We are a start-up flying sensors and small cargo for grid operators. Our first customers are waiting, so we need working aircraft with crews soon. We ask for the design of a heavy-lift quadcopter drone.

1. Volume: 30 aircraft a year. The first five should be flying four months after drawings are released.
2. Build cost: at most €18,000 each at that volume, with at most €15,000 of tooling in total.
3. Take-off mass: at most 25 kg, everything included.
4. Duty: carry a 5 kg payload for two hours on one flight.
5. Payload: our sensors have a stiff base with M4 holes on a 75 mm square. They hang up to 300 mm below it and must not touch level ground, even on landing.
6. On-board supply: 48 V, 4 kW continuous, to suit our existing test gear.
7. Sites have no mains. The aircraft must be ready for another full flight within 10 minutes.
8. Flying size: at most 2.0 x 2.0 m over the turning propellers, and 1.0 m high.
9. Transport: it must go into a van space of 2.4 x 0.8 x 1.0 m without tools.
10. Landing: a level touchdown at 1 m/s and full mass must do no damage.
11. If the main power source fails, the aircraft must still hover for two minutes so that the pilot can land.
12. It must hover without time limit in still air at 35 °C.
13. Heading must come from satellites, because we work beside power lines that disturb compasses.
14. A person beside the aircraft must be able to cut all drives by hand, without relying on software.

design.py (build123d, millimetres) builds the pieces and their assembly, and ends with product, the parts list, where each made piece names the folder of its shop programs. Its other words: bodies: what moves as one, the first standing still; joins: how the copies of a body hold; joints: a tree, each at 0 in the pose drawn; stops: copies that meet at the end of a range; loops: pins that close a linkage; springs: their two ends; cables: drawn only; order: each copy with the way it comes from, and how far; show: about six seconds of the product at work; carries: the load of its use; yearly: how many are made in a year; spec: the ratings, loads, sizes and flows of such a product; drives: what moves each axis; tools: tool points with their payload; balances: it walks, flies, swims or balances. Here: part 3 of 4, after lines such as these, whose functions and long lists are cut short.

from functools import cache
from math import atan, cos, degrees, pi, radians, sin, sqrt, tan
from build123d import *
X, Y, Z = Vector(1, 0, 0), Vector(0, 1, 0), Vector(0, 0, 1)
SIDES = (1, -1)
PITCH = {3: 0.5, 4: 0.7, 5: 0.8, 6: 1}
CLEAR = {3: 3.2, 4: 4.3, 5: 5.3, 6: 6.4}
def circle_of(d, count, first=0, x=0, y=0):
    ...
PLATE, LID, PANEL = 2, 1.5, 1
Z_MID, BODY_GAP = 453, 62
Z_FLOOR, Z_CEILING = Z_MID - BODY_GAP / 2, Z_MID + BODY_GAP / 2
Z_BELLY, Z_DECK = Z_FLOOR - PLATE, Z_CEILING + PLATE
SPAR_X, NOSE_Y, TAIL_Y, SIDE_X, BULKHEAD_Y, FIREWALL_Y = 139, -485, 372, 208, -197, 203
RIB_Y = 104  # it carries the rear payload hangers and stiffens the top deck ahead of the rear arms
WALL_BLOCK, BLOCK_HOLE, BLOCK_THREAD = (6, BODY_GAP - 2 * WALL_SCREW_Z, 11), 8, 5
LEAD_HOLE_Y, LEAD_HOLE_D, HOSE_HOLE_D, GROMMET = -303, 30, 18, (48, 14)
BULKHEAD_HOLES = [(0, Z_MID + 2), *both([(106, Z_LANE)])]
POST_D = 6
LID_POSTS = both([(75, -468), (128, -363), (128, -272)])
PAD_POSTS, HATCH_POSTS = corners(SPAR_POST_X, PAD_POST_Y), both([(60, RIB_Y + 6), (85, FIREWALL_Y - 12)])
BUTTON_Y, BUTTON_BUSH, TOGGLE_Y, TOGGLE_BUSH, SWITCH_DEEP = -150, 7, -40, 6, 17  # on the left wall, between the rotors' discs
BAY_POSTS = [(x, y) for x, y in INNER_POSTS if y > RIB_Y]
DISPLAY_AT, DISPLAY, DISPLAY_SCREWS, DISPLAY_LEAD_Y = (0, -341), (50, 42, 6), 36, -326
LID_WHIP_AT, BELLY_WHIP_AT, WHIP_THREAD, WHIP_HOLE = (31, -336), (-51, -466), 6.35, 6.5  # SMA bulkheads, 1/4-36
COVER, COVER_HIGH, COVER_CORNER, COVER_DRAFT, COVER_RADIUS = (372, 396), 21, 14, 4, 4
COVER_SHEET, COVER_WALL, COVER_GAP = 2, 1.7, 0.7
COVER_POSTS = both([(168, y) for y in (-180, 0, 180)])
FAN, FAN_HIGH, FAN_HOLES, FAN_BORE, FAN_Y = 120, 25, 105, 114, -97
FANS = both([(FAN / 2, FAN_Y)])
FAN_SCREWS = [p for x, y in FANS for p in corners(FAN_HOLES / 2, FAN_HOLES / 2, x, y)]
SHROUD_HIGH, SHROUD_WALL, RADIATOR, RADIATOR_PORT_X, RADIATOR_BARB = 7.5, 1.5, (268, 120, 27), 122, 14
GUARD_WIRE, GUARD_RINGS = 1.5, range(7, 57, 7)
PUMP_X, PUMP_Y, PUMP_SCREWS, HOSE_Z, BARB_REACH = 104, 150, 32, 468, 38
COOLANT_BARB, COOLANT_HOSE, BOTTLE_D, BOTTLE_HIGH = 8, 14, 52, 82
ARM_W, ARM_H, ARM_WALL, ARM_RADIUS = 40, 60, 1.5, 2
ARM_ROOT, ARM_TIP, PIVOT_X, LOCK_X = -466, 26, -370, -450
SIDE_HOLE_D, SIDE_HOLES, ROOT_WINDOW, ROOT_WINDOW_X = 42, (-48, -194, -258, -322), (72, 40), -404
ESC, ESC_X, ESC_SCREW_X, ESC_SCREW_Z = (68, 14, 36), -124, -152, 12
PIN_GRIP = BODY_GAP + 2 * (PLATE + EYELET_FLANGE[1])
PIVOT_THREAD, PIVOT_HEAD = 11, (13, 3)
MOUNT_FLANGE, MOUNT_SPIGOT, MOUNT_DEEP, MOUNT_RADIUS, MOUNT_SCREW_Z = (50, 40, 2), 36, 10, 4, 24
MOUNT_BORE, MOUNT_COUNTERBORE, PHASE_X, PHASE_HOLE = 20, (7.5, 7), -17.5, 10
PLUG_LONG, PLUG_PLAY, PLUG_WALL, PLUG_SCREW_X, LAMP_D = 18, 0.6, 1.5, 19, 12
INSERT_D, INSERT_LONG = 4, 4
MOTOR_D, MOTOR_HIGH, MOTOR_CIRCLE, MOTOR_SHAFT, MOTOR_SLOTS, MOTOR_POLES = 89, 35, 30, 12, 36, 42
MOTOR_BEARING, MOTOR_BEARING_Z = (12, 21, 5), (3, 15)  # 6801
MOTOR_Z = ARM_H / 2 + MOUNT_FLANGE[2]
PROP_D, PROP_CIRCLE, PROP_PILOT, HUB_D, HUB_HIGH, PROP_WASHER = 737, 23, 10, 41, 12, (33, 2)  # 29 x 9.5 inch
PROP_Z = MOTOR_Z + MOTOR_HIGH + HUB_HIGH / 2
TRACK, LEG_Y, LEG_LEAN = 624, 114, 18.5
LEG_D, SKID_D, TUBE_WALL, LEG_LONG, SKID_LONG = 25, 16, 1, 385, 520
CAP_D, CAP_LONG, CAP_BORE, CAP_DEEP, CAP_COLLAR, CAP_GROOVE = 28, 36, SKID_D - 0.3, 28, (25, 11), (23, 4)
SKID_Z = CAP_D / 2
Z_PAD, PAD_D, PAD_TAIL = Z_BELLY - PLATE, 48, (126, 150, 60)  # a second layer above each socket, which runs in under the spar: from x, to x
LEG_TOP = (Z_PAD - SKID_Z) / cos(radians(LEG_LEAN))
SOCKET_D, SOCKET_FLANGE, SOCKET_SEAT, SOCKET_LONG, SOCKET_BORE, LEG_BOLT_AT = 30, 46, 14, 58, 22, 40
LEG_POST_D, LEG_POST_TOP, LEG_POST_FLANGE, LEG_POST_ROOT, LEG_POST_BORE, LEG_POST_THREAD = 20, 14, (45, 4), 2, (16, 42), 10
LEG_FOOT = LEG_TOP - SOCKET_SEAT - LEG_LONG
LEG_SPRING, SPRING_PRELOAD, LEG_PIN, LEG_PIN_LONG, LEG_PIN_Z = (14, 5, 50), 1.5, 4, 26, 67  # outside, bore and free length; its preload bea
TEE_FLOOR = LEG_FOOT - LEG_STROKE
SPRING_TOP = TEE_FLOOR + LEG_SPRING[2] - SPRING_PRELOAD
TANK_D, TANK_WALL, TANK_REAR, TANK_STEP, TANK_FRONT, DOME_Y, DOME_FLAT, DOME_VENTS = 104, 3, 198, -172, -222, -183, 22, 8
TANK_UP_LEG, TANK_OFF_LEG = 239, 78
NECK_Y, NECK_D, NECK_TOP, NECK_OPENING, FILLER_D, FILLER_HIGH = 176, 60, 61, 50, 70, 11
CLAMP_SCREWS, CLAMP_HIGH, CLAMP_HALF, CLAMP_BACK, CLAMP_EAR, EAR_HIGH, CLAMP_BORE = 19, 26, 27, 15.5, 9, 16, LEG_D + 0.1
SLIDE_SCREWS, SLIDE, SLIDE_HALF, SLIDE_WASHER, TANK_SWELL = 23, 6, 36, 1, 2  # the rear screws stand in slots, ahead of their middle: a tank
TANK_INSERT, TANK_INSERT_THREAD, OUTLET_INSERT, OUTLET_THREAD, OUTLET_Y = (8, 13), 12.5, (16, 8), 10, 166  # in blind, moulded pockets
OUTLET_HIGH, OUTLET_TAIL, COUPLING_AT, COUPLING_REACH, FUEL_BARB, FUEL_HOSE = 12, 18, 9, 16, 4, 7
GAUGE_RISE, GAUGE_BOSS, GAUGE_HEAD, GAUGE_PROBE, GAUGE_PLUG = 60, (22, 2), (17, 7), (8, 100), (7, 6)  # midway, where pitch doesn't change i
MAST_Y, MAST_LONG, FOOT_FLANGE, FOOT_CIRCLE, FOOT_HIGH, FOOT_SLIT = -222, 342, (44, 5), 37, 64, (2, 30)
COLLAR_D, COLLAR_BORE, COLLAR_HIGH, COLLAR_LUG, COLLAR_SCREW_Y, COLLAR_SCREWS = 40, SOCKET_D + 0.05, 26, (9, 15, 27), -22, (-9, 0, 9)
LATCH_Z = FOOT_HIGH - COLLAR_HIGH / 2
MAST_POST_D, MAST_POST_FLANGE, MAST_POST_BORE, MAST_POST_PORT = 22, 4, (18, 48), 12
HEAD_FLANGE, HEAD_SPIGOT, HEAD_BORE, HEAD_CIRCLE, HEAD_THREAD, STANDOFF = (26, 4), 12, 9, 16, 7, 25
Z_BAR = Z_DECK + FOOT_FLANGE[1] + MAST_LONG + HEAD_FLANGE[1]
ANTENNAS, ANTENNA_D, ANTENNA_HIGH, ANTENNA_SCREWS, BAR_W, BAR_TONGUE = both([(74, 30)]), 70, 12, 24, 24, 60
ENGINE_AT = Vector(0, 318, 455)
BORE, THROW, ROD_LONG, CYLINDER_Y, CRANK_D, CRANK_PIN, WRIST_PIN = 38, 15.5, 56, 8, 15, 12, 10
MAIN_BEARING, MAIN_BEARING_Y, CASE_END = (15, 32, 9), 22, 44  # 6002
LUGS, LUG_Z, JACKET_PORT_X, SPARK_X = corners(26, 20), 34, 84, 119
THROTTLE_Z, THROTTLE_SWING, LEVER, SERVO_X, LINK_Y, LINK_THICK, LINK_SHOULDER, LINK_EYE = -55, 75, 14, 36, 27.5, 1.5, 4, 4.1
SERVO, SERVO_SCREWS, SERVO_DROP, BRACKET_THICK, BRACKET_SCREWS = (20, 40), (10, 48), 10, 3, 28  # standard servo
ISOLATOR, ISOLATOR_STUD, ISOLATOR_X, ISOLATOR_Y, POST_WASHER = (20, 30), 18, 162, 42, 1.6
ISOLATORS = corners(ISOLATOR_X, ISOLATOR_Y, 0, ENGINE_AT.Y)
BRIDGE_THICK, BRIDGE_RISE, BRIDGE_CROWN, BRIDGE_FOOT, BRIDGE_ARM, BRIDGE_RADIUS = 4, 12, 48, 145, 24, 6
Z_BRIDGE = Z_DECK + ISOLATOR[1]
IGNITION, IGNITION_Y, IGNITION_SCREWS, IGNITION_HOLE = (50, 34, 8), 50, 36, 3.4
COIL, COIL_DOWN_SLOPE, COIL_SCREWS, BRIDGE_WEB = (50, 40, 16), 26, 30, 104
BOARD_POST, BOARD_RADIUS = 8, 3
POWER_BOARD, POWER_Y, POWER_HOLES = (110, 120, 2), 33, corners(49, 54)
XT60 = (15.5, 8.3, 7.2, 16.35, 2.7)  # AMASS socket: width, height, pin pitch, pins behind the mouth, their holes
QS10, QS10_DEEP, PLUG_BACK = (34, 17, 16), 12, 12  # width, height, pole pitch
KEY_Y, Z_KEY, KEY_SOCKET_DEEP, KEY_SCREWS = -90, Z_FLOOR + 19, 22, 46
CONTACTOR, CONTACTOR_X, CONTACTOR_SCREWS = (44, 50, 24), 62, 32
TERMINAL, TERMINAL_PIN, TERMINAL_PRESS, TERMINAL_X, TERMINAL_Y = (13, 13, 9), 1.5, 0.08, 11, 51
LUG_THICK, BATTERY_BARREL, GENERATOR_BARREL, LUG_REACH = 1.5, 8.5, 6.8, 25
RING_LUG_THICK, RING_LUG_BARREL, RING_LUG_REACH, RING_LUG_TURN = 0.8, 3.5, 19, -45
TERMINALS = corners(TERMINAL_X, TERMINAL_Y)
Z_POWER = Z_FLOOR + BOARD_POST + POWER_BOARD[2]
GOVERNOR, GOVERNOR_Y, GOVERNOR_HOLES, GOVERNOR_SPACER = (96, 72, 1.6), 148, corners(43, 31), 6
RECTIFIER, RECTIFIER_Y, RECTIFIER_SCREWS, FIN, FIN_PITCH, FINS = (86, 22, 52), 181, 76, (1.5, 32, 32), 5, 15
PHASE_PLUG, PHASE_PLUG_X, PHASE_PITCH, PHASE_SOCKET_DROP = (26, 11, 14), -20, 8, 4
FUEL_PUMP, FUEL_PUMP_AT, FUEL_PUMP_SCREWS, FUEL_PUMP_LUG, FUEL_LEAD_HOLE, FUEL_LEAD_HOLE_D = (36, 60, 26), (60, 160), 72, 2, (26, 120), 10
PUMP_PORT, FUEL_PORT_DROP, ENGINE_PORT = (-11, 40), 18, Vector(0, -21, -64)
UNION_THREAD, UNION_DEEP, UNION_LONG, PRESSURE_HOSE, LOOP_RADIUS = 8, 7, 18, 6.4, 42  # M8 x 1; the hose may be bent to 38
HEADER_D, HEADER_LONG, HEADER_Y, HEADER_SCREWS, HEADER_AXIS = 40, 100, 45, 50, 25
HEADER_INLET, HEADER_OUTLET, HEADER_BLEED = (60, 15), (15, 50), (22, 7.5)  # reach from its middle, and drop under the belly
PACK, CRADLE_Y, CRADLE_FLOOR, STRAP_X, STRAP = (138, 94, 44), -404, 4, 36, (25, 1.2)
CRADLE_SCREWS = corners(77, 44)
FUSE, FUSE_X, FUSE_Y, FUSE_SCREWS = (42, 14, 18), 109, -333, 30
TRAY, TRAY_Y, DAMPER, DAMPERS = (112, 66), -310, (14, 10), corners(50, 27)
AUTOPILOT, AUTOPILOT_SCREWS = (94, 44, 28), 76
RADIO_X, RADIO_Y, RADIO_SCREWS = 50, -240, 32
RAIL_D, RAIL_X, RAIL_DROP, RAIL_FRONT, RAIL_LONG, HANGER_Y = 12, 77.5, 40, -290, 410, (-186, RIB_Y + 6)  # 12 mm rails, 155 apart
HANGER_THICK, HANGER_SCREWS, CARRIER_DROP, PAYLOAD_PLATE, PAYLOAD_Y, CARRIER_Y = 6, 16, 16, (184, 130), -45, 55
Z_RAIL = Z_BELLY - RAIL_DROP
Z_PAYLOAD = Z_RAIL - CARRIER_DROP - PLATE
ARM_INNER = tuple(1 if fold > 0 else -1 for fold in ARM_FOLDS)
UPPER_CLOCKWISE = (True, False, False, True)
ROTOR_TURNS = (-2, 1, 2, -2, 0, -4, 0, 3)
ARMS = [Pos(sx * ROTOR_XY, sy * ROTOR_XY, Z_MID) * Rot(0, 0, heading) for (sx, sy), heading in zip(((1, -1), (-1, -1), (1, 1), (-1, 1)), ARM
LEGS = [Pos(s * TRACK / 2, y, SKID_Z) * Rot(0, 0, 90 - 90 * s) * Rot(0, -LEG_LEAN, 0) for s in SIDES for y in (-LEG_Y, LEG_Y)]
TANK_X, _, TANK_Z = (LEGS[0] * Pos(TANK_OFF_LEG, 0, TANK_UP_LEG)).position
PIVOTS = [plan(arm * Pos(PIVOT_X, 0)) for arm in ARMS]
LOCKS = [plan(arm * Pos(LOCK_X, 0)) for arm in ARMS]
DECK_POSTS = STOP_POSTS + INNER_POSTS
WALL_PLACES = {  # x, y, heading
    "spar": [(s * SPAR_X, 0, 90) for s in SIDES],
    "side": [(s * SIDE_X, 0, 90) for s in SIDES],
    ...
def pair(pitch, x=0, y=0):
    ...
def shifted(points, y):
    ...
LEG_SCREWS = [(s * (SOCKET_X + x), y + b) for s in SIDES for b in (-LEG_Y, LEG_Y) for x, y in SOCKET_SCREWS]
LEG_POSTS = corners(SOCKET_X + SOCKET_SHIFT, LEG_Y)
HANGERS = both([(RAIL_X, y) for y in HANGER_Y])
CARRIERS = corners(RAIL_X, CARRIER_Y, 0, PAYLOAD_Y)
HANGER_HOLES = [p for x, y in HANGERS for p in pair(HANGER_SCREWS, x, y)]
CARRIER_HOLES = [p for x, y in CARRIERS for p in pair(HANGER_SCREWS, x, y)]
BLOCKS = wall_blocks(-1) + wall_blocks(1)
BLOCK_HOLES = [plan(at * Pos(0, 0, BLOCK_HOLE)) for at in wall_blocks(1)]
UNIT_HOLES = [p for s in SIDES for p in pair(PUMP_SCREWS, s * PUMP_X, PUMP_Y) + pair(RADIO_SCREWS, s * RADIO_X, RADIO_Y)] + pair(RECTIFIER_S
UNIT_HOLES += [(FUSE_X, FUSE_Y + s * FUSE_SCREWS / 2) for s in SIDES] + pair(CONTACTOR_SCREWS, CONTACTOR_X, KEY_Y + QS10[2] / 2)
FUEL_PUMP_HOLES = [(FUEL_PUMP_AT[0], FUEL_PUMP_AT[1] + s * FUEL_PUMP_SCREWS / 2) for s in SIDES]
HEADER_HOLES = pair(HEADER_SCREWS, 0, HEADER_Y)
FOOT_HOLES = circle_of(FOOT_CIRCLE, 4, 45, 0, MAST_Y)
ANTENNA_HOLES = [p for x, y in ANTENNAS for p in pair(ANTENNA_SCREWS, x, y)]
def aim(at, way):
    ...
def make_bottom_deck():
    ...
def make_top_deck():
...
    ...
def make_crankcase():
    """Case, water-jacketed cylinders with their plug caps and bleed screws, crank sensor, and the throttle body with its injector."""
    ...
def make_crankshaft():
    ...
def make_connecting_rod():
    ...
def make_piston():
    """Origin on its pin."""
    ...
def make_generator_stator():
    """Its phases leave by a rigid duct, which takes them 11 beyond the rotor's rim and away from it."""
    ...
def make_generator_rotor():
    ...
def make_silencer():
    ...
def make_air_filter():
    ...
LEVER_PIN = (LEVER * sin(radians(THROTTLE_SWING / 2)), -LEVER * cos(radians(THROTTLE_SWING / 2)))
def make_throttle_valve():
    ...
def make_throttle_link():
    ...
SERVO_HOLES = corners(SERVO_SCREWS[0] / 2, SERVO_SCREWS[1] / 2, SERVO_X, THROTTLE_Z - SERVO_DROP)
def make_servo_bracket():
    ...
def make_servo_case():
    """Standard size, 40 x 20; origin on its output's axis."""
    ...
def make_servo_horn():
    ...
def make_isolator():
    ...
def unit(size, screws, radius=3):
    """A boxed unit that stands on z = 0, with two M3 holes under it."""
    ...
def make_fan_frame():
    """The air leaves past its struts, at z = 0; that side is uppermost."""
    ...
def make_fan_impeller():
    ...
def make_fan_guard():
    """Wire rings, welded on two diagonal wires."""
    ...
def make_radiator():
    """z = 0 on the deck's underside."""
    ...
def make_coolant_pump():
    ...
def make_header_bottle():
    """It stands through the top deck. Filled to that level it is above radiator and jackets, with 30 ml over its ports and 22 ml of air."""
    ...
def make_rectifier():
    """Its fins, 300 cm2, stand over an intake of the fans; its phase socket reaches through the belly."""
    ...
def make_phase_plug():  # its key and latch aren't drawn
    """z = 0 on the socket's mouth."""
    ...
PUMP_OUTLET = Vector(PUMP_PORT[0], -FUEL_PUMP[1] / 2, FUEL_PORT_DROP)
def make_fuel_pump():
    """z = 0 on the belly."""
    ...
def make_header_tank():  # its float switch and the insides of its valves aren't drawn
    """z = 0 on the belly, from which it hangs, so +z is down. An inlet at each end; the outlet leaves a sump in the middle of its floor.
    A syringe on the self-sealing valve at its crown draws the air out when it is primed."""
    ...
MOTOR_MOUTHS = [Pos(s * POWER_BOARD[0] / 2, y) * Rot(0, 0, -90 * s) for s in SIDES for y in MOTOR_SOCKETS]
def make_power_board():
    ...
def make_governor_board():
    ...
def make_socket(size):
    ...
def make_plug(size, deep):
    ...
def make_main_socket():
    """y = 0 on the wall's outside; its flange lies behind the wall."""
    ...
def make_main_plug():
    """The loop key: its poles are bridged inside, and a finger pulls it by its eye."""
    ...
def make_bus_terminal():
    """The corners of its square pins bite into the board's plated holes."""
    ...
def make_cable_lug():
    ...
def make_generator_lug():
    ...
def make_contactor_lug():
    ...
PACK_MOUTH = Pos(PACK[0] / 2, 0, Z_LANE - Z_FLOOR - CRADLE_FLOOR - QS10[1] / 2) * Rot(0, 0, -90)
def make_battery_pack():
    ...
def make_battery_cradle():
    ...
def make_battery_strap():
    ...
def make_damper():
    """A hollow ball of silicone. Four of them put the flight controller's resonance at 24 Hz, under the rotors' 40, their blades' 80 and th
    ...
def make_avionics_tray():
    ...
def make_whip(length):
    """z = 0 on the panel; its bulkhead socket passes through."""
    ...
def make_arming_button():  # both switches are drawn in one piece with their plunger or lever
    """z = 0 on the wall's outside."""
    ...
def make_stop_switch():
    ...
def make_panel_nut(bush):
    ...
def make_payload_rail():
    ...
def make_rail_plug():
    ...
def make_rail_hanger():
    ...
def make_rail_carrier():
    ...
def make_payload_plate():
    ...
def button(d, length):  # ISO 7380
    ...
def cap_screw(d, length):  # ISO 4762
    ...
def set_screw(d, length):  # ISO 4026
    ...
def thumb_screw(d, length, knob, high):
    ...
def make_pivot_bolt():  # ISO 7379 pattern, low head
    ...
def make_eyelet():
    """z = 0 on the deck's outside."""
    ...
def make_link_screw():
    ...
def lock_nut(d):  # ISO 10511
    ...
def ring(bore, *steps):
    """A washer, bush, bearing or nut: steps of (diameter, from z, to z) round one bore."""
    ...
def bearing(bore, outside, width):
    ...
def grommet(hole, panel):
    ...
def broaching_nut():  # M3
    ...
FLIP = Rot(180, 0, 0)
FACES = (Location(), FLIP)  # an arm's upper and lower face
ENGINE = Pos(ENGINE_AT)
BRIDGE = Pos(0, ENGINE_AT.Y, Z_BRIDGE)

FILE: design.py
MAST = Pos(0, MAST_Y, Z_DECK)
BUTTON, TOGGLE = (aim((SIDE_X + PLATE / 2, y, Z_MID), X) for y in (BUTTON_Y, TOGGLE_Y))
TANKS = [Pos(s * TANK_X, 0, TANK_Z) for s in SIDES]
OUTLET_WAYS = [to_leg(s) for s in SIDES]


def upright(points, z):
    return [Pos(x, y, z) for x, y in points]


def hanging(points, z):
    return [Pos(x, y, z) * FLIP for x, y in points]


def on_each(frames, places):
    return [frame * at for frame in frames for at in places]


def walls(kind):
    return [Pos(x, y, Z_MID) * Rot(0, 0, heading) * Rot(90, 0, 0) for x, y, heading in WALL_PLACES[kind]]


MOTORS = on_each(ARMS, [face * Pos(0, 0, MOTOR_Z) for face in FACES])
ROTORS = [Pos(ARMS[m // 2].position) * Rot(0, 0, turn) * FACES[m % 2] * Pos(0, 0, MOTOR_Z) for m, turn in enumerate(ROTOR_TURNS)]
PROPELLERS = [Pos(ARMS[m // 2].position + Z * PROP_Z * SIDES[m % 2]) * Rot(0, 0, turn) for m, turn in enumerate(ROTOR_TURNS)]
CLOCKWISE = [upper == level for upper in UPPER_CLOCKWISE for level in (True, False)]
CLAMPS = on_each(LEGS, [Pos(0, 0, TANK_UP_LEG)])
MOTOR_PLUGS = on_each([Pos(0, POWER_Y, Z_POWER)], MOTOR_MOUTHS)
KEY = Pos(SIDE_X + PLATE / 2, KEY_Y, Z_KEY - QS10[1] / 2) * Rot(0, 0, -90)
PHASE_MOUTH = Pos(PHASE_PLUG_X, RECTIFIER_Y, Z_FLOOR - PHASE_SOCKET_DROP)
LUGS_AT = [Pos(x, POWER_Y + y, Z_POWER + TERMINAL[2]) * Rot(0, 0, 0 if y > 0 else 180) for x, y in TERMINALS]
Z_TRAY = Z_FLOOR + DAMPER[1]
RING_LUG = LUGS_AT[3] * Pos(0, 0, LUG_THICK) * Rot(0, 0, RING_LUG_TURN)  # on the battery's minus
Z_GOVERNOR = Z_DECK + PLATE + GOVERNOR_SPACER
Z_FAN = Z_DECK + SHROUD_HIGH
Z_CROWN = Z_BRIDGE + BRIDGE_RISE
HANGER_EYES = [Pos(x, y, Z_RAIL) * Rot(0, 0, 0 if x > 0 else 180) * Rot(90, 0, 0) for x, y in HANGERS]
CARRIER_EYES = [Pos(x, y, Z_RAIL) * Rot(0, 0, 0 if x > 0 else 180) * Rot(-90, 0, 0) for x, y in CARRIERS]
PACK_AT = Pos(0, CRADLE_Y, Z_FLOOR + CRADLE_FLOOR)
TANK_NAMES = ("Left tank-1", "Right tank-1")
OUTLETS = [tank * tank_seats(s)[-1][0] for tank, s in zip(TANKS, SIDES)]
COUPLINGS = on_each(OUTLETS, [Pos(0, 0, OUTLET_HIGH)])
Z_FUEL = Z_BELLY - FUEL_PORT_DROP
TANK_BARBS = on_each(COUPLINGS, [aim((COUPLING_REACH, 0, COUPLING_AT), X)])
HEADER_BARBS = [aim((s * reach, HEADER_Y, Z_BELLY - drop), s * X) for (reach, drop), s in ((HEADER_INLET, 1), (HEADER_INLET, -1), (HEADER_OUTLET, 1))]
PUMP_BARB = aim((FUEL_PUMP_AT[0] + PUMP_PORT[0], FUEL_PUMP_AT[1] - PUMP_PORT[1], Z_FUEL), -Y)
UNIONS = [Pos(*FUEL_PUMP_AT, Z_BELLY) * FLIP * aim(PUMP_OUTLET, -Y), ENGINE * aim(ENGINE_PORT, -Y)]
CLAMP_SEATS = [[tank * at * Pos(0, 0, TANK_OFF_LEG - TANK_D / 2 + CLAMP_EAR) for at, _ in tank_seats(s)[:4]] for tank, s in zip(TANKS, SIDES)]
GAUGE_SEATS = [tank * gauge_seat(s) for tank, s in zip(TANKS, SIDES)]
BARBS = {  # each hose clamp's unit, and the end of its barb
    "Coolant clamp": [*[("Radiator-1", aim((s * RADIATOR_PORT_X, FAN_Y + FAN / 2 + RADIATOR_BARB, HOSE_Z), Y)) for s in SIDES],
                      *[(name, aim((s * PUMP_X, PUMP_Y + end * BARB_REACH, HOSE_Z), end * Y))
                        for s, name in zip(SIDES, ("Coolant pump-1", "Header bottle-1")) for end in SIDES],
                      *[("Crankcase-1", aim((s * JACKET_PORT_X, ENGINE_AT.Y + end * 45, HOSE_Z), end * Y)) for s in SIDES for end in SIDES]],
    "Fuel clamp": [*[(f"Fuel coupling-{g + 1}", at) for g, at in enumerate(TANK_BARBS)], *[("Header tank-1", at) for at in HEADER_BARBS],
                   ("Fuel pump-1", PUMP_BARB)],
}

AT = {
    **{name: [at for _, at in barbs] for name, barbs in BARBS.items()},
    "Deck post": upright(DECK_POSTS + LID_POSTS, Z_FLOOR),
    "Engine post": upright(ISOLATORS, Z_FLOOR),
    "Wall block": BLOCKS,

    "Wall screw": on_each(BLOCKS, [Pos(0, 0, -PLATE) * FLIP]),
    "Belly screw": hanging([p for p in DECK_POSTS if p not in PAD_POSTS] + LID_POSTS + BLOCK_HOLES, Z_BELLY),
    "Leg pad": [Pos(x, y, Z_PAD + PLATE / 2) * Rot(180 * (y < 0), 180 * (x < 0), 0) for x, y in LEG_POSTS],
    "Pad screw": hanging(PAD_POSTS, Z_PAD),
    "Deck screw": upright([p for p in DECK_POSTS if p not in BAY_POSTS] + BLOCK_HOLES, Z_DECK),
    "Bay screw": upright(BAY_POSTS, Z_DECK + PLATE),
    "Lid screw": upright(LID_POSTS, Z_DECK + LID),
    "Leg post": upright(LEG_POSTS, Z_FLOOR),
    "Post bolt": hanging([(0, MAST_Y)], Z_BELLY) + upright(LEG_POSTS, Z_DECK),
    "Engine post washer": hanging(ISOLATORS, Z_BELLY),
    "Engine post bolt": hanging(ISOLATORS, Z_BELLY - POST_WASHER),
    "Arm grommet": [arm * Pos(ROOT_WINDOW_X, inner * (ARM_W - ARM_WALL) / 2, 0) * Rot(-90 * inner, 0, 0) for arm, inner in zip(ARMS, ARM_INNER)],
    "Panel grommet": [aim((s * (SPAR_X - PLATE / 2 - PANEL), LEAD_HOLE_Y, Z_MID), -s * X) for s in SIDES],
    "Bulkhead grommet": [Pos(x, BULKHEAD_Y, z) * Rot(-90, 0, 0) for x, z in BULKHEAD_HOLES],
    "Hose grommet": [aim((s * PUMP_X, y + PLATE / 2, HOSE_Z), Y) for y in (RIB_Y, FIREWALL_Y) for s in SIDES],
    "Belly grommet": upright([FUEL_LEAD_HOLE], Z_FLOOR),
    "Eyelet": hanging(PIVOTS + LOCKS, Z_BELLY) + upright(PIVOTS + LOCKS, Z_DECK),
    "Pivot bolt": upright(PIVOTS, Z_MID + PIN_GRIP / 2),
    "Pivot washer": hanging(PIVOTS, Z_MID - PIN_GRIP / 2),
    "Pivot nut": hanging(PIVOTS, Z_MID - PIN_GRIP / 2 - POST_WASHER),
    "Lock pin": upright(LOCKS, Z_MID + PIN_GRIP / 2),
    "Whip nut": upright([BELLY_WHIP_AT], Z_FLOOR) + hanging([LID_WHIP_AT], Z_DECK),
    "Cover post": upright(COVER_POSTS, Z_DECK),
    "Cover post screw": hanging(COVER_POSTS, Z_CEILING),
    "Cover screw": upright(COVER_POSTS, Z_DECK + COVER_GAP + COVER_HIGH),
    "Fan guard": upright(FANS, Z_FAN + FAN_HIGH),
    "Fan screw": upright(FAN_SCREWS, Z_FAN + FAN_HIGH + GUARD_WIRE),
    "Crush sleeve": on_each(ARMS, [Pos(PIVOT_X, 0, SLEEVE_Z)]),
    "Lock sleeve": on_each(ARMS, [Pos(LOCK_X, 0, SLEEVE_Z)]),
    "Lock cushion": on_each(ARMS, [Pos(LOCK_X, 0, SLEEVE_Z + z) * face for z, face in zip(CUSHIONS_Z, reversed(FACES))]),
    "Speed controller": on_each(ARMS, [face * Pos(0, ARM_INSIDE[0] / 2, 0) for face in FACES]),
    "Controller screw": on_each(ARMS, [face * aim((ESC_SCREW_X, ARM_W / 2, s * ESC_SCREW_Z), Y) for face in FACES for s in SIDES]),
    "Motor mount": on_each(ARMS, [face * Pos(0, 0, ARM_H / 2) for face in FACES]),
    "Mount screw": on_each(ARMS, [face * aim((0, s * ARM_W / 2, MOUNT_SCREW_Z), s * Y) for face in FACES for s in SIDES]),
    "Motor screw": on_each(MOTORS, hanging(MOTOR_HOLES, MOUNT_COUNTERBORE[1] - MOUNT_DEEP - MOUNT_FLANGE[2])),
    "Motor bearing": on_each(MOTORS, [Pos(0, 0, z) for z in MOTOR_BEARING_Z]),
    "Clockwise propeller": [at for at, clockwise in zip(PROPELLERS, CLOCKWISE) if clockwise],
    "Counter propeller": [at for at, clockwise in zip(PROPELLERS, CLOCKWISE) if not clockwise],
    "Propeller washer": on_each(ROTORS, [Pos(0, 0, MOTOR_HIGH + HUB_HIGH)]),
    "Propeller screw": on_each(ROTORS, upright(circle_of(PROP_CIRCLE, 4, 45), MOTOR_HIGH + HUB_HIGH + PROP_WASHER[1])),
    "Plug insert": on_each(ARMS, [face * aim((PLUG_SCREW_X, (ARM_INSIDE[0] - PLUG_PLAY) / 2, 0), Y) for face in FACES]),
    "Plug screw": on_each(ARMS, [face * aim((PLUG_SCREW_X, ARM_W / 2, 0), Y) for face in FACES]),
    "Lamp": on_each(ARMS, [aim((ARM_TIP + PLUG_LONG, 0, 0), X)]),
    "Leg socket": on_each(LEGS, [Pos(0, 0, LEG_TOP)]),
    "Socket screw": upright(LEG_SCREWS, Z_FLOOR + LEG_POST_FLANGE[1]),
    "Leg": on_each(LEGS, [Pos(0, 0, LEG_FOOT)]),
    "Leg bolt": on_each(LEGS, [aim((0, SOCKET_D / 2, LEG_TOP - LEG_BOLT_AT), Y)]),
    "Leg nut": on_each(LEGS, [aim((0, -SOCKET_D / 2, LEG_TOP - LEG_BOLT_AT), -Y)]),
    "Leg spring": on_each(LEGS, [Pos(0, 0, TEE_FLOOR)]),
    "Spring piston": on_each(LEGS, [Pos(0, 0, SPRING_TOP)]),
    "Leg pin": on_each(LEGS, [aim((0, 0, LEG_PIN_Z), X)]),
    "Skid": [aim((s * TRACK / 2, -SKID_LONG / 2, SKID_Z), Y) for s in SIDES],
    "Skid cap": [aim((s * TRACK / 2, end * (SKID_LONG / 2 - CAP_DEEP), SKID_Z), end * Y) for s in SIDES for end in SIDES],
    "Slide washer": [at for seats in CLAMP_SEATS for at in seats],
    "Clamp screw": [at for seats in CLAMP_SEATS for at in on_each(seats, [Pos(0, 0, SLIDE_WASHER)])],
    "Tank insert": [tank * at for tank, s in zip(TANKS, SIDES) for at, _ in tank_seats(s)[:-1]],
    "Outlet insert": OUTLETS,
    "Fuel outlet": OUTLETS,
    "Fuel coupling": COUPLINGS,
    "Gauge boss": GAUGE_SEATS,
    "Fuel gauge": on_each(GAUGE_SEATS, [Pos(0, 0, GAUGE_BOSS[1])]),
    "Fuel union": UNIONS,
    "Filler cap": on_each(TANKS, [Pos(0, NECK_Y, NECK_TOP)]),
    "Dome screw": on_each(TANKS, [aim((0, DOME_SEAT, 0), -Y)]),
    "Foot screw": hanging(FOOT_HOLES, Z_CEILING - MAST_POST_FLANGE),
    "Collar screw": [MAST * aim((-COLLAR_LUG[1], COLLAR_SCREW_Y, LATCH_Z + z), -X) for z in COLLAR_SCREWS],
    "Mast latch": [MAST * aim((COLLAR_D / 2, 0, LATCH_Z), X)],
    "Head standoff": upright(shifted(HEAD_HOLES, MAST_Y), Z_BAR + PLATE),
    "Satellite antenna": upright(shifted(ANTENNAS, MAST_Y), Z_BAR + PLATE),
    "Antenna screw": hanging(shifted(ANTENNA_HOLES, MAST_Y), Z_BAR),
    "Isolator": upright(ISOLATORS, Z_DECK),
    "Bridge screw": upright(ISOLATORS, Z_BRIDGE + BRIDGE_THICK),
    "Engine hanger": upright(shifted(LUGS, ENGINE_AT.Y), ENGINE_AT.Z + LUG_Z),
    "Engine bolt": upright(shifted(LUGS, ENGINE_AT.Y), Z_CROWN + BRIDGE_THICK),
    "Ignition screw": hanging(pair(IGNITION_SCREWS, 0, ENGINE_AT.Y + IGNITION_Y), Z_CROWN) + on_each([BRIDGE], COIL_HOLES),
    "Ignition coil": [BRIDGE * seat * FLIP for seat in COIL_SEATS],
    "Bracket screw": [ENGINE * aim((x, CASE_END + BRACKET_THICK, 0), Y) for x, _ in pair(BRACKET_SCREWS)],
    "Servo screw": [ENGINE * aim((x, CASE_END - 2.5, z), -Y) for x, z in SERVO_HOLES],
    "Link screw": [ENGINE * aim((LEVER_PIN[0], LINK_Y + LINK_THICK + 0.25, THROTTLE_Z + LEVER_PIN[1]), Y),
                   ENGINE * aim((SERVO_X + LEVER_PIN[0], LINK_Y - 0.25, THROTTLE_Z + LEVER_PIN[1]), -Y)],
    "Board post": upright(shifted(POWER_HOLES, POWER_Y), Z_FLOOR),
    "Board post screw": hanging(shifted(POWER_HOLES, POWER_Y), Z_BELLY),
    "Board screw": upright(shifted(POWER_HOLES, POWER_Y), Z_POWER),
    "Governor nut": hanging(shifted(GOVERNOR_HOLES, GOVERNOR_Y), Z_DECK),
    "Governor spacer": upright(shifted(GOVERNOR_HOLES, GOVERNOR_Y), Z_DECK + PLATE),
    "Governor screw": upright(shifted(GOVERNOR_HOLES, GOVERNOR_Y), Z_GOVERNOR + GOVERNOR[2]),
    "Unit screw": hanging(UNIT_HOLES, Z_BELLY) + hanging(FUEL_PUMP_HOLES, Z_BELLY - FUEL_PUMP_LUG),
    "Header screw": upright(HEADER_HOLES, Z_FLOOR),
    "Key screw": [KEY * aim((x, 0, QS10[1] / 2), Y) for x, _ in pair(KEY_SCREWS)],
    "Bus terminal": upright(shifted(TERMINALS, POWER_Y), Z_POWER),
    "Generator lug": LUGS_AT[::2],
    "Cable lug": LUGS_AT[1::2],
    "Lug screw": [*on_each(LUGS_AT[:3], [Pos(0, 0, LUG_THICK)]), RING_LUG * Pos(0, 0, RING_LUG_THICK)],
    "Damper": upright(shifted(DAMPERS, TRAY_Y), Z_FLOOR),
    "Damper screw": hanging(shifted(DAMPERS, TRAY_Y), Z_BELLY) + upright(shifted(DAMPERS, TRAY_Y), Z_TRAY + PLATE),
    "Autopilot screw": hanging(pair(AUTOPILOT_SCREWS, 0, TRAY_Y), Z_TRAY),
    "Display screw": hanging(pair(DISPLAY_SCREWS, *DISPLAY_AT), Z_DECK),
    "Deck nut": hanging(shifted(CRADLE_SCREWS, CRADLE_Y), Z_BELLY) + upright(FUEL_PUMP_HOLES, Z_FLOOR),
    "Cradle screw": upright(shifted(CRADLE_SCREWS, CRADLE_Y), Z_FLOOR + CRADLE_FLOOR),
    "Hanger screw": upright(HANGER_HOLES, Z_FLOOR),
    "Carrier screw": hanging(CARRIER_HOLES, Z_PAYLOAD),
    "Rail plug": [aim((s * RAIL_X, RAIL_FRONT, Z_RAIL), -Y) for s in SIDES],
    "Rail screw": on_each(HANGER_EYES + CARRIER_EYES, [aim((RAIL_D, 0, 0), X)]),
}

if __name__ == "__main__":
    def each(name, piece):
        return [at * piece for at in AT[name]]

    def at_all(places, piece):
        return [at * piece for at in places]

    tip_plug = make_tip_plug()
    crank_pins = [ENGINE * Rot(0, 0, turn) * Pos(THROW, CYLINDER_Y, 0) for turn in (0, 180)]
    assembly = Compound(children=[
        Pos(0, 0, Z_BELLY) * make_bottom_deck(),  # Bottom deck-1
        Pos(0, 0, Z_CEILING) * make_top_deck(),  # Top deck-1
        Pos(0, 0, Z_DECK) * make_bay_lid(),  # Bay lid-1
        *each("Bay screw", button(3, 10)),  # Bay screw
        *each("Leg pad", make_leg_pad()),  # Leg pad
        *each("Pad screw", button(3, 10)),  # Pad screw
        *at_all(walls("spar"), make_spar()),  # Spar
        walls("side")[0] * make_switch_wall(),  # Switch wall-1
        walls("side")[1] * make_side_wall(),  # Side wall-1
        *at_all(walls("ear"), make_ear_wall()),  # Ear wall
        walls("cross")[0] * make_bulkhead(),  # Bulkhead-1
        walls("cross")[1] * make_cross_rib(),  # Cross rib-1
        walls("cross")[2] * make_firewall(),  # Firewall-1
        *each("Bulkhead grommet", make_bulkhead_grommet()),  # Bulkhead grommet
        *each("Hose grommet", grommet(HOSE_HOLE_D, PLATE)),  # Hose grommet
        walls("nose")[0] * make_nose_frame(),  # Nose frame-1
        walls("nose")[0] * Pos(0, 0, -(PLATE + PANEL) / 2) * make_nose_panel(),  # Nose panel-1
        *at_all([at * Pos(0, 0, -s * (PLATE + PANEL) / 2) for at, s in zip(walls("spar"), SIDES)], make_side_panel()),  # Side panel
        *each("Wall block", make_wall_block()),  # Wall block
        *each("Wall screw", button(3, 6)),  # Wall screw
        *each("Deck post", post(*POSTS["Deck post"])),  # Deck post
        *each("Engine post", post(*POSTS["Engine post"])),  # Engine post
        *each("Leg post", make_leg_post()),  # Leg post
        Pos(0, MAST_Y, Z_FLOOR) * make_mast_post(),  # Mast post-1
        *each("Panel grommet", grommet(LEAD_HOLE_D, PANEL)),  # Panel grommet
        *each("Belly grommet", grommet(FUEL_LEAD_HOLE_D, PLATE)),  # Belly grommet
        *each("Belly screw", button(3, 8)),  # Belly screw
        *each("Deck screw", button(3, 8)),  # Deck screw
        *each("Post bolt", button(5, 10)),  # Post bolt
        *each("Engine post washer", ring(6.4, (12, 0, POST_WASHER))),  # Engine post washer
        *each("Engine post bolt", button(6, 12)),  # Engine post bolt
        Pos(0, 0, Z_DECK) * make_nose_lid(),  # Nose lid-1
        *each("Lid screw", button(3, 10)),  # Lid screw
        Pos(*DISPLAY_AT, Z_DECK + LID) * unit(DISPLAY, DISPLAY_SCREWS),  # Display-1
        *each("Display screw", button(3, 6)),  # Display screw
        Pos(*LID_WHIP_AT, Z_DECK + LID) * make_whip(32),  # Control whip-1
        Pos(*BELLY_WHIP_AT, Z_BELLY) * FLIP * make_whip(48),  # Telemetry whip-1
        *each("Whip nut", make_panel_nut(WHIP_THREAD)),  # Whip nut
        Pos(0, 0, Z_DECK + COVER_GAP) * make_cover(),  # Cover-1
        *each("Cover post", post(*POSTS["Cover post"])),  # Cover post
        *each("Cover post screw", button(4, 8)),  # Cover post screw
        *each("Cover screw", thumb_screw(4, 10, 18, 5)),  # Cover screw
        Pos(0, FAN_Y, Z_DECK) * make_fan_shroud(),  # Fan shroud-1
        *at_all(hanging(FANS, Z_FAN + FAN_HIGH), make_fan_frame()),  # Fan frame
        *at_all(hanging(FANS, Z_FAN + FAN_HIGH - 14), make_fan_impeller()),  # Fan impeller
        *each("Fan guard", make_fan_guard()),  # Fan guard
        *each("Fan screw", button(4, 40)),  # Fan screw
        Pos(0, FAN_Y, Z_CEILING) * make_radiator(),  # Radiator-1
        Pos(PUMP_X, PUMP_Y, Z_FLOOR) * make_coolant_pump(),  # Coolant pump-1
        Pos(-PUMP_X, PUMP_Y, Z_FLOOR) * make_header_bottle(),  # Header bottle-1
        *each("Coolant clamp", ring(COOLANT_BARB, (COOLANT_HOSE + 2, -6, 0))),  # Coolant clamp
        *each("Fuel clamp", ring(FUEL_BARB, (FUEL_HOSE + 1.5, -4, 0))),  # Fuel clamp
        *each("Fuel union", make_fuel_union()),  # Fuel union
        *at_all(ARMS, make_arm_tube()),  # Arm tube
        *each("Crush sleeve", make_crush_sleeve()),  # Crush sleeve
        *each("Lock sleeve", make_lock_sleeve()),  # Lock sleeve
        *each("Lock cushion", make_lock_cushion()),  # Lock cushion
        *each("Arm grommet", make_arm_grommet()),  # Arm grommet
        *each("Eyelet", make_eyelet()),  # Eyelet
        *each("Pivot bolt", make_pivot_bolt()),  # Pivot bolt
        *each("Pivot washer", ring(6.4, (12, 0, POST_WASHER))),  # Pivot washer
        *each("Pivot nut", lock_nut(6)),  # Pivot nut
        *each("Lock pin", make_lock_pin()),  # Lock pin
        *each("Speed controller", make_speed_controller()),  # Speed controller
        *each("Controller screw", button(3, 6)),  # Controller screw
        *each("Motor mount", make_motor_mount()),  # Motor mount
        *each("Mount screw", button(4, 8)),  # Mount screw
        *each("Motor screw", cap_screw(4, 10)),  # Motor screw
        *at_all(MOTORS, make_motor_base()),  # Motor base
        *at_all(MOTORS, make_motor_stator()),  # Motor stator
        *each("Motor bearing", bearing(*MOTOR_BEARING)),  # Motor bearing
        *at_all(ROTORS, make_motor_bell()),  # Motor bell
        *each("Clockwise propeller", make_clockwise_propeller()),  # Clockwise propeller
        *each("Counter propeller", make_counter_propeller()),  # Counter propeller
        *each("Propeller washer", make_propeller_washer()),  # Propeller washer
        *each("Propeller screw", button(3, 20)),  # Propeller screw
        *at_all(ARMS[:2], tip_plug),  # Front tip plug
        *at_all(ARMS[2:], tip_plug),  # Rear tip plug
        *each("Plug insert", ring(3, (INSERT_D, -INSERT_LONG, 0))),  # Plug insert
        *each("Plug screw", button(3, 6)),  # Plug screw
        *each("Lamp", make_lamp()),  # Lamp
        *each("Leg socket", make_leg_socket()),  # Leg socket
        *each("Socket screw", button(4, 14)),  # Socket screw
        *each("Leg", make_leg()),  # Leg
        *each("Leg bolt", button(4, 35)),  # Leg bolt
        *each("Leg nut", lock_nut(4)),  # Leg nut
        *at_all(LEGS, make_skid_tee()),  # Skid tee
        *each("Leg spring", make_leg_spring()),  # Leg spring
        *each("Spring piston", make_spring_piston()),  # Spring piston
        *each("Leg pin", make_leg_pin()),  # Leg pin
        *each("Skid", make_skid()),  # Skid
        *each("Skid cap", make_skid_cap()),  # Skid cap
        TANKS[0] * make_left_tank(),  # Left tank-1
        TANKS[1] * make_right_tank(),  # Right tank-1
        *at_all(TANKS, make_tank_dome()),  # Tank dome
        *each("Dome screw", button(5, 16)),  # Dome screw
        *each("Filler cap", make_filler_cap()),  # Filler cap
        *each("Tank insert", make_tank_insert()),  # Tank insert
        *each("Outlet insert", make_outlet_insert()),  # Outlet insert
        *each("Fuel outlet", make_fuel_outlet()),  # Fuel outlet
        *each("Fuel coupling", make_fuel_coupling()),  # Fuel coupling
        *each("Gauge boss", make_gauge_boss()),  # Gauge boss
        *each("Fuel gauge", make_fuel_gauge()),  # Fuel gauge
        *at_all(CLAMPS[::2], make_tank_saddle()),  # Tank saddle
        *at_all(CLAMPS[::2], make_clamp_cap()),  # Clamp cap
        *at_all(CLAMPS[1::2], make_sliding_saddle()),  # Sliding saddle
        *at_all(CLAMPS[1::2], make_sliding_cap()),  # Sliding cap
        *each("Slide washer", ring(CLEAR[5], (10, 0, SLIDE_WASHER))),  # Slide washer
        *each("Clamp screw", thumb_screw(5, 45, 12, 8)),  # Clamp screw
        MAST * make_mast_foot(),  # Mast foot-1
        *each("Foot screw", button(3, 10)),  # Foot screw
        MAST * Pos(0, 0, LATCH_Z) * make_mast_collar(),  # Mast collar-1
        *each("Collar screw", cap_screw(3, 30)),  # Collar screw
        *each("Mast latch", thumb_screw(4, 10, 13, 20)),  # Mast latch
        MAST * Pos(0, 0, FOOT_FLANGE[1]) * make_mast(),  # Mast-1
        MAST * Pos(0, 0, FOOT_FLANGE[1] + MAST_LONG) * make_mast_head(),  # Mast head-1
        Pos(0, MAST_Y, Z_BAR) * make_antenna_bar(),  # Antenna bar-1
        Pos(0, MAST_Y, Z_BAR + PLATE) * ring(HEAD_BORE - 2, (HEAD_BORE, -PLATE - HEAD_FLANGE[1] - HEAD_SPIGOT - 1, 0), (HEAD_BORE + 1, 0, 1)),  # Mast grommet-1
        *each("Head standoff", make_hex_standoff()),  # Head standoff
        *each("Satellite antenna", make_satellite_antenna()),  # Satellite antenna
        *each("Antenna screw", button(3, 6)),  # Antenna screw
        *each("Isolator", make_isolator()),  # Isolator
        BRIDGE * make_engine_bridge(),  # Engine bridge-1
        *each("Bridge screw", cap_screw(6, 10)),  # Bridge screw
        *each("Engine hanger", make_engine_hanger()),  # Engine hanger
        *each("Engine bolt", cap_screw(5, 50)),  # Engine bolt
        Pos(0, ENGINE_AT.Y + IGNITION_Y, Z_CROWN + BRIDGE_THICK) * unit(IGNITION, IGNITION_SCREWS),  # Ignition module-1
        *each("Ignition coil", unit(COIL, COIL_SCREWS, 6)),  # Ignition coil
        *each("Ignition screw", button(3, 8)),  # Ignition screw
        ENGINE * make_crankcase(),  # Crankcase-1
        ENGINE * make_crankshaft(),  # Crankshaft-1
        *at_all([ENGINE * aim((0, s * MAIN_BEARING_Y, 0), s * Y) for s in SIDES], bearing(*MAIN_BEARING)),  # Main bearing
        *at_all(crank_pins, make_connecting_rod()),  # Connecting rod
        *at_all(on_each(crank_pins, [Pos(ROD_LONG, 0, 0)]), make_piston()),  # Piston
        ENGINE * make_generator_stator(),  # Generator stator-1
        ENGINE * make_generator_rotor(),  # Generator rotor-1
        *at_all([ENGINE * Rot(0, 0, turn) for turn in (0, 180)], make_silencer()),  # Silencer
        ENGINE * make_air_filter(),  # Air filter-1
        ENGINE * Pos(0, 0, THROTTLE_Z) * make_throttle_valve(),  # Throttle valve-1
        ENGINE * Pos(SERVO_X / 2 + LEVER_PIN[0], LINK_Y, THROTTLE_Z + LEVER_PIN[1]) * Rot(-90, 0, 0) * make_throttle_link(),  # Throttle link-1
        *each("Link screw", make_link_screw()),  # Link screw
        ENGINE * Pos(0, CASE_END + BRACKET_THICK, 0) * Rot(90, 0, 0) * make_servo_bracket(),  # Servo bracket-1
        *each("Bracket screw", button(4, 10)),  # Bracket screw

        ENGINE * Pos(SERVO_X, 0, THROTTLE_Z) * make_servo_case(),  # Servo case-1
        ENGINE * Pos(SERVO_X, 0, THROTTLE_Z) * make_servo_horn(),  # Servo horn-1
        *each("Servo screw", button(3, 6)),  # Servo screw
        Pos(0, RECTIFIER_Y, Z_FLOOR) * make_rectifier(),  # Rectifier-1
        PHASE_MOUTH * make_phase_plug(),  # Phase plug-1
        Pos(*FUEL_PUMP_AT, Z_BELLY) * FLIP * make_fuel_pump(),  # Fuel pump-1
        Pos(0, HEADER_Y, Z_BELLY) * FLIP * make_header_tank(),  # Header tank-1
        *each("Header screw", button(3, 6)),  # Header screw
        Pos(CONTACTOR_X, KEY_Y + QS10[2] / 2, Z_FLOOR) * unit(CONTACTOR, CONTACTOR_SCREWS),  # Contactor-1
        Pos(-RADIO_X, RADIO_Y, Z_FLOOR) * unit((56, 36, 14), RADIO_SCREWS),  # Modem-1
        Pos(RADIO_X, RADIO_Y, Z_FLOOR) * unit((46, 28, 12), RADIO_SCREWS),  # Receiver-1
        *each("Unit screw", button(3, 6)),  # Unit screw
        Pos(0, POWER_Y, Z_FLOOR + BOARD_POST) * make_power_board(),  # Power board-1
        *at_all(MOTOR_PLUGS, make_socket(XT60)),  # Motor socket
        *at_all(MOTOR_PLUGS, make_plug(XT60, 8)),  # Motor plug
        *each("Bus terminal", make_bus_terminal()),  # Bus terminal
        *each("Cable lug", make_cable_lug()),  # Cable lug
        *each("Generator lug", make_generator_lug()),  # Generator lug
        RING_LUG * make_contactor_lug(),  # Contactor lug-1
        *each("Lug screw", button(6, 8)),  # Lug screw
        KEY * make_main_socket(),  # Main socket-1
        KEY * make_main_plug(),  # Main plug-1
        *each("Key screw", button(3, 6)),  # Key screw
        Pos(0, GOVERNOR_Y, Z_GOVERNOR) * make_governor_board(),  # Governor board-1
        *each("Governor nut", broaching_nut()),  # Governor nut
        *each("Governor spacer", ring(CLEAR[3], (POST_D, 0, GOVERNOR_SPACER))),  # Governor spacer
        *each("Governor screw", button(3, 12)),  # Governor screw
        *each("Board post", post(*POSTS["Board post"])),  # Board post
        *each("Board post screw", button(3, 6)),  # Board post screw
        *each("Board screw", button(3, 5)),  # Board screw
        BUTTON * make_arming_button(),  # Arming button-1
        BUTTON * make_panel_nut(BUTTON_BUSH),  # Button nut-1
        TOGGLE * make_stop_switch(),  # Stop switch-1
        TOGGLE * make_panel_nut(TOGGLE_BUSH),  # Switch nut-1
        *each("Damper", make_damper()),  # Damper
        *each("Damper screw", button(3, 6)),  # Damper screw
        Pos(0, TRAY_Y, Z_TRAY) * make_avionics_tray(),  # Avionics tray-1
        Pos(0, TRAY_Y, Z_TRAY + PLATE) * unit(AUTOPILOT, AUTOPILOT_SCREWS),  # Flight controller-1
        *each("Autopilot screw", button(3, 6)),  # Autopilot screw
        Pos(0, CRADLE_Y, Z_FLOOR) * make_battery_cradle(),  # Battery cradle-1
        *each("Deck nut", broaching_nut()),  # Deck nut
        *each("Cradle screw", button(3, 8)),  # Cradle screw
        PACK_AT * make_battery_pack(),  # Battery pack-1
        PACK_AT * PACK_MOUTH * make_plug(QS10, QS10_DEEP),  # Pack plug-1
        Pos(FUSE_X, FUSE_Y, Z_FLOOR) * Rot(0, 0, 90) * unit(FUSE, FUSE_SCREWS),  # Battery fuse-1
        *at_all(upright(pair(2 * STRAP_X, 0, CRADLE_Y), Z_FLOOR), make_battery_strap()),  # Battery strap
        *at_all(HANGER_EYES, make_rail_hanger()),  # Rail hanger
        *each("Hanger screw", button(3, 8)),  # Hanger screw
        *at_all([aim((s * RAIL_X, RAIL_FRONT, Z_RAIL), Y) for s in SIDES], make_payload_rail()),  # Payload rail
        *each("Rail plug", make_rail_plug()),  # Rail plug
        *at_all(CARRIER_EYES, make_rail_carrier()),  # Rail carrier
        *each("Rail screw", set_screw(3, 6)),  # Rail screw
        Pos(0, PAYLOAD_Y, Z_PAYLOAD) * make_payload_plate(),  # Payload plate-1
        *each("Carrier screw", button(3, 8)),  # Carrier screw
    ])

# ======== The product

def made(name, material, finish, **more):
    return {name: {"folder": name.lower().replace(" ", "_"), "material": material, "finish": finish, **more}}


def bought(name, what, finish, grams=None, **more):
    return {name: {"bought": what, "finish": finish, **({"grams": grams} if grams else {}), **more}}


def thread(d, at, way, length, male=False, pitch=None):
    return {"male": male, "d": d, "pitch": pitch or PITCH[d], "from": tuple(at), "to": tuple(Vector(at) + way * length)}


def under(pitch, depth=5):
    return [thread(3, (x, y, 0), Z, depth) for x, y in pair(pitch)]


LAMINATE, ALUMINIUM, SHEET, NYLON, ACETAL = "phenolic laminate", "aluminium 6061-T6", "aluminium 5052-H32", "PA12", "acetal (POM)"
CARBON, ANODISED, BLACK, LIME, OLIVE, ORANGE = "#3b3d42 plastic", "#3b3d42 anodised", "#232427 plastic", "#b4c414 plastic", "#6d7542 plastic", "#f08a14 plastic"
STEEL, DARK_STEEL = "stainless steel", "blackened steel"
MOTOR = "brushless outrunner motor 8110, 100 rpm/V, 48 V 1.2 kW, on two 6801 bearings"
GENSET = "generator set 48 V 4 kW: liquid-cooled 70 cc two-stroke opposed twin engine with injection, silencers and a generator that is its starter motor"
SERVO_UNIT, FAN_UNIT = "throttle servo 40 x 20, 5 V, 0.8 N m, with horn", "fan 120 x 25 with brushless motor, 12 V 11 W"
STANDARD = {  # the airframe shakes: every screw without a nylon-insert nut is set with medium threadlocker
    ("ISO7380 M3x5", STEEL): ["Board screw"],
    ("ISO7380 M3x6", STEEL): ["Display screw", "Plug screw", "Antenna screw", "Servo screw", "Unit screw", "Board post screw", "Damper screw", "Autopilot screw",
                              "Wall screw", "Header screw", "Key screw"],
    ("ISO7380 M3x6", DARK_STEEL): ["Controller screw"],
    ("ISO7380 M3x8", STEEL): ["Belly screw", "Deck screw", "Ignition screw", "Cradle screw", "Hanger screw", "Carrier screw"],
    ("ISO7380 M3x10", STEEL): ["Lid screw", "Foot screw", "Bay screw", "Pad screw"],
    ("ISO7380 M3x12", STEEL): ["Governor screw"],
    ("ISO7380 M3x20", DARK_STEEL): ["Propeller screw"],
    ("ISO7380 M4x8", STEEL): ["Cover post screw"],
    ("ISO7380 M4x8", DARK_STEEL): ["Mount screw"],
    ("ISO7380 M4x10", STEEL): ["Bracket screw"],
    ("ISO7380 M4x14", STEEL): ["Socket screw"],
    ("ISO7380 M4x35", DARK_STEEL): ["Leg bolt"],
    ("ISO7380 M4x40", DARK_STEEL): ["Fan screw"],
    ("ISO7380 M5x10", STEEL): ["Post bolt"],
    ("ISO7380 M5x16", DARK_STEEL): ["Dome screw"],
    ("ISO7380 M6x8", STEEL): ["Lug screw"],
    ("ISO7380 M6x12", STEEL): ["Engine post bolt"],
    ("ISO4762 M3x30", STEEL): ["Collar screw"],
    ("ISO4762 M4x10", STEEL): ["Motor screw"],
    ("ISO4762 M5x50", STEEL): ["Engine bolt"],
    ("ISO4762 M6x10", DARK_STEEL): ["Bridge screw"],
    ("ISO4026 M3x6", STEEL): ["Rail screw"],
    ("ISO10511 M4", DARK_STEEL): ["Leg nut"],
    ("ISO7040 M6", STEEL): ["Pivot nut"],
    ("ISO7089 M5", STEEL): ["Slide washer"],
    ("ISO7089 M6", STEEL): ["Engine post washer", "Pivot washer"],
    ("INSERT M3x4", "brass"): ["Plug insert"],
}
PIECES = [
    *[made(name, LAMINATE, CARBON) for name in ("Bottom deck", "Top deck", "Spar", "Side wall", "Switch wall", "Ear wall", "Bulkhead", "Cross rib", "Firewall",
            "Nose frame", "Nose lid", "Bay lid", "Leg pad", "Avionics tray", "Antenna bar")],
    *[made(name, LAMINATE, LIME) for name in ("Nose panel", "Side panel")],
    *[made(name, ALUMINIUM, ANODISED) for name in ("Leg post", "Mast post", "Arm tube", "Motor mount", "Propeller washer", "Leg socket", "Leg", "Mast", "Mast foot",
            "Mast collar", "Mast head", "Payload rail", "Rail hanger", "Rail carrier")],
    made("Skid", "aluminium 7075-T6", ANODISED),  # its ends bend until the tees touch down; the legs' springs take the rest
    *[made(name, SHEET, ANODISED) for name in ("Engine bridge", "Payload plate", "Throttle link")],
    made("Servo bracket", SHEET, "aluminium"),
    *[made(name, NYLON, CARBON) for name in ("Fan shroud", "Battery cradle", "Skid tee", "Spring piston", "Tank dome", "Tank saddle", "Clamp cap",
            "Sliding saddle", "Sliding cap")],
    made("Engine hanger", ALUMINIUM, "aluminium"),
    made("Crush sleeve", ACETAL, LIME),
    made("Lock sleeve", ACETAL, BLACK),
    made("Cover", "ASA", CARBON),
    made("Front tip plug", NYLON, LIME, folder="tip_plug"),
    made("Rear tip plug", NYLON, CARBON, folder="tip_plug"),
    made("Skid cap", "rubber NBR", ORANGE),
    *[made(name, "HDPE", OLIVE) for name in ("Left tank", "Right tank")],
    *[made(name, "FR4", "green") for name in ("Power board", "Governor board")],
    *[bought(name, size, finish) for (size, finish), names in STANDARD.items() for name in names],
    bought("Motor base", MOTOR, BLACK, 45, material="aluminium", threads=[thread(4, (x, y, 0), Z, 5) for x, y in MOTOR_HOLES]),
    bought("Motor stator", MOTOR, "#4a2c1c plastic", 115, material="copper"),
    bought("Motor bearing", MOTOR, STEEL, 6),
    bought("Motor bell", MOTOR, ANODISED, 100, material="aluminium", threads=[thread(3, (x, y, MOTOR_HIGH), -Z, 8) for x, y in circle_of(PROP_CIRCLE, 4, 45)]),
    bought("Clockwise propeller", "carbon propeller 29 x 9.5 inch, clockwise", CARBON, 95),
    bought("Counter propeller", "carbon propeller 29 x 9.5 inch, counter-clockwise", CARBON, 95),
    bought("Speed controller", "brushless speed controller 48 V 60 A, with 5 V outlet", BLACK, 60,
           threads=[thread(3, (ESC_SCREW_X, 0, s * ESC_SCREW_Z), -Y, 6) for s in SIDES]),
    bought("Lamp", "navigation lamp, LED 5 V 0.5 W, 12 mm", "white plastic", 3),
    *[bought(name, f"round aluminium standoff {d} x {length} with spanner flats, M{size} female both ends", ANODISED, material=ALUMINIUM,
             threads=[thread(size, (0, 0, 0), Z, length)] if 2 * deep == length else [thread(size, (0, 0, 0), Z, deep), thread(size, (0, 0, length), -Z, deep)])
      for name, (d, length, size, deep) in POSTS.items()],
    bought("Wall block", "aluminium mounting block 6 x 8 x 11, two M3 at right angles", ANODISED, material=ALUMINIUM,
           threads=[thread(3, (0, 0, 0), Z, BLOCK_THREAD), thread(3, (0, -WALL_BLOCK[1] / 2, BLOCK_HOLE), Y, WALL_BLOCK[1])]),
    bought("Eyelet", "flanged bush 8 x 10 x 4, stainless", STEEL, material="stainless steel 303"),
    bought("Pivot bolt", "low-head shoulder screw 8 x 70, M6", STEEL, material="stainless steel 304", threads=[thread(6, (0, 0, -PIN_GRIP), -Z, PIVOT_THREAD, True)]),
    bought("Lock pin", "self-locking ball-lock pin 8 x 70, stainless, with push button in a black knob", BLACK, 33, material="stainless steel 304"),
    bought("Lock cushion", "ORING 8x2", "black rubber", material="rubber NBR"),  # 90 Shore A
    bought("Leg spring", "polyurethane compression spring 14 x 5, free length 50, 90 Shore A, 37 N/mm", "red rubber", material="TPU"),
    bought("Leg pin", "slotted spring pin 4 x 26, ISO 8752, stainless", DARK_STEEL, material="stainless spring steel 301"),
    bought("Governor spacer", "round spacer 6 x 6 for M3, nylon", "white plastic", material="PA6"),
    bought("Rail plug", "end plug for 12 x 1 tube", BLACK, material="rubber NBR"),
    *[bought(name, "broaching nut M3 for laminate, knurled shank", STEEL, material="stainless steel 303", threads=[thread(3, (0, 0, -1.5), Z, 3)])
      for name in ("Deck nut", "Governor nut")],
    bought("Link screw", "shoulder screw 4 x 2, M3", STEEL, 0.6, threads=[thread(3, (0, 0, -2), -Z, 3, True)]),
    bought("Cover screw", "thumb screw M4 x 10 with nylon locking patch", BLACK, 3, threads=[thread(4, (0, 0, 0), -Z, 10, True)]),
    bought("Clamp screw", "thumb screw M5 x 45 with nylon locking patch", BLACK, 8, threads=[thread(5, (0, 0, 0), -Z, 45, True)]),
    bought("Mast latch", "thumb screw M4 x 10 with nylon locking patch, tall lime knob", LIME, 3, threads=[thread(4, (0, 0, 0), -Z, 10, True)]),
    bought("Head standoff", "hexagon standoff M3 x 25, male-female", STEEL, 2, threads=[thread(3, (0, 0, 0), -Z, 8, True)]),
    bought("Tank insert", "blind heat-set insert M5, barbed, with flange", "aluminium", material="aluminium", threads=[thread(5, (0, 0, 1), -Z, TANK_INSERT_THREAD)]),
    bought("Outlet insert", "spin-weld tank boss M10 x 1, HDPE", "white plastic", material="HDPE",
           threads=[thread(OUTLET_THREAD, (0, 0, 1), -Z, OUTLET_INSERT[1] + 1, pitch=1)]),
    bought("Gauge boss", "flanged spin-weld tank boss M10 x 1, HDPE", OLIVE, material="HDPE",
           threads=[thread(OUTLET_THREAD, (0, 0, GAUGE_BOSS[1]), -Z, OUTLET_INSERT[1], pitch=1)]),
    bought("Fuel gauge", "capacitive petrol level probe 8 x 100, M10 x 1 with FKM O-ring, 5 V 0.05 W, output 0.5 to 4.5 V", BLACK, 14, material="aluminium",
           threads=[thread(OUTLET_THREAD, (0, 0, 0), -Z, OUTLET_INSERT[1] - 1, True, 1)]),
    bought("Fuel union", "swaged hose end M8 x 1 with swivel nut and FKM seal, for braided PTFE hose 3.2 x 6.4", STEEL, material="stainless steel 303",
           threads=[thread(UNION_THREAD, (0, 0, 0), -Z, UNION_DEEP - 1, True, 1)]),
    bought("Filler cap", "non-spill fuel cap 63 x 4 with NBR seal and roll-over vent valve: air in at 0.01 bar, out at 0.3 bar", BLACK, 26),
    bought("Fuel outlet", "shut-off quick coupling M10 x 1 for petrol, FKM seals, with a membrane pick-up that holds air back up to 0.1 bar", STEEL, 12,
           material="stainless steel 303", threads=[thread(OUTLET_THREAD, (0, 0, 1), -Z, OUTLET_INSERT[1] - 1, True, 1)]),
    bought("Fuel coupling", "latching shut-off elbow plug for 4 mm petrol hose, FKM seals", BLACK, 3, material=ACETAL),
    bought("Header tank", "fuel header tank 100 ml: sump outlet, a check valve in each inlet, bleed valve, float switch at 88 ml", "white plastic", 46,
           threads=under(HEADER_SCREWS)),
    bought("Satellite antenna", "GNSS antenna and compass, 70 mm disc, 5 V", "#565e68 plastic", 48, threads=under(ANTENNA_SCREWS, 6)),
    bought("Display", "status display module 5 V 0.2 W", "#7f9db5 plastic", 14, threads=under(DISPLAY_SCREWS)),
    bought("Control whip", "stub antenna 2.4 GHz on an SMA bulkhead", "#4a4f8a plastic", 4, threads=[thread(WHIP_THREAD, (0, 0, 0), -Z, 8, True, 0.7)]),
    bought("Telemetry whip", "whip antenna 868 MHz on an SMA bulkhead", "#8a8ca8 plastic", 5, threads=[thread(WHIP_THREAD, (0, 0, 0), -Z, 8, True, 0.7)]),
    bought("Whip nut", "SMA bulkhead nut", "brass", 0.5, threads=[thread(WHIP_THREAD, (0, 0, 0), Z, 2, pitch=0.7)]),
    bought("Flight controller", "flight controller 5 V 3 W, redundant inertial sensors and barometers", BLACK, 75, threads=under(AUTOPILOT_SCREWS)),
    bought("Modem", "telemetry modem 868 MHz, 5 V 1 W", "aluminium", 25, threads=under(RADIO_SCREWS)),
    bought("Receiver", "control receiver 2.4 GHz, 5 V 0.5 W", BLACK, 14, threads=under(RADIO_SCREWS)),
    bought("Arming button", "panel push button 7 mm, 24 V 1 A", BLACK, 3, threads=[thread(BUTTON_BUSH, (0, 0, 4), -Z, 4 + PLATE, True, 0.75)]),
    bought("Button nut", "panel nut M7 x 0.75", STEEL, 0.5, threads=[thread(BUTTON_BUSH, (0, 0, 0), Z, 2, pitch=0.75)]),
    bought("Stop switch", "two-pole miniature toggle switch, 60 V 5 A", STEEL, 4, threads=[thread(TOGGLE_BUSH, (0, 0, 5), -Z, 5 + PLATE, True, 0.75)]),
    bought("Switch nut", "panel nut M6 x 0.75", STEEL, 0.4, threads=[thread(TOGGLE_BUSH, (0, 0, 0), Z, 2, pitch=0.75)]),
    bought("Mast grommet", "sleeved grommet 9 x 7, NBR", "black rubber", 0.6, material="rubber NBR"),
    bought("Bulkhead grommet", "oval grommet 48 x 14 for 2 mm panel, NBR", "black rubber", material="rubber NBR"),
    bought("Hose grommet", "grommet for an 18 hole in 2 mm, silicone", "black rubber", material="silicone"),
    bought("Arm grommet", "oval grommet 72 x 40 for 1.5 mm panel, NBR", "black rubber", material="rubber NBR"),
    bought("Panel grommet", "grommet for a 30 hole in 1 mm, NBR", "black rubber", material="rubber NBR"),
    bought("Belly grommet", "grommet for a 10 hole in 2 mm, NBR", "black rubber", material="rubber NBR"),
    bought("Coolant clamp", "spring hose clip for 8 x 14 hose", DARK_STEEL, 2.5),
    bought("Fuel clamp", "ear hose clip for 4 x 7 hose", STEEL, 0.7),
    bought("Damper", "hollow silicone damper 14 x 10, 0.5 N/mm, M3 female both ends", "black rubber", 1.5,
           threads=[thread(3, (0, 0, 0), Z, 4), thread(3, (0, 0, DAMPER[1]), -Z, 4)]),
    bought("Isolator", "rubber mount 20 x 30, M6 male-female", "black rubber", 20,
           threads=[thread(6, (0, 0, 0), -Z, ISOLATOR_STUD, True), thread(6, (0, 0, ISOLATOR[1]), -Z, 8)]),
    bought("Battery pack", "hard-case lithium battery 12S 44.4 V 4.5 Ah 60C, with protection, balancer, thermistor, current sensor and two-pole QS10 socket",
           "#2c4a78 plastic", 1300),
    bought("Pack plug", "QS10 two-pole cable plug, 180 A, 300 A peak", BLACK, 22, material="PA6"),
    bought("Battery fuse", "bolt-down fuse 58 V 150 A, slow, in a covered holder", BLACK, 35, threads=under(FUSE_SCREWS)),
    bought("Contactor", "solid-state main contactor 100 V 200 A with pre-charge, fed 0.5 W from its input and a minus lead, off when its control loop is open",
           "aluminium", 95, threads=under(CONTACTOR_SCREWS)),
    bought("Battery strap", "hook-and-loop strap 25 mm", "black fabric", 7, material="fabric", flexible=True),
    bought("Motor socket", "XT60i right-angle board socket, 60 A with signal pin", "yellow plastic", 4),
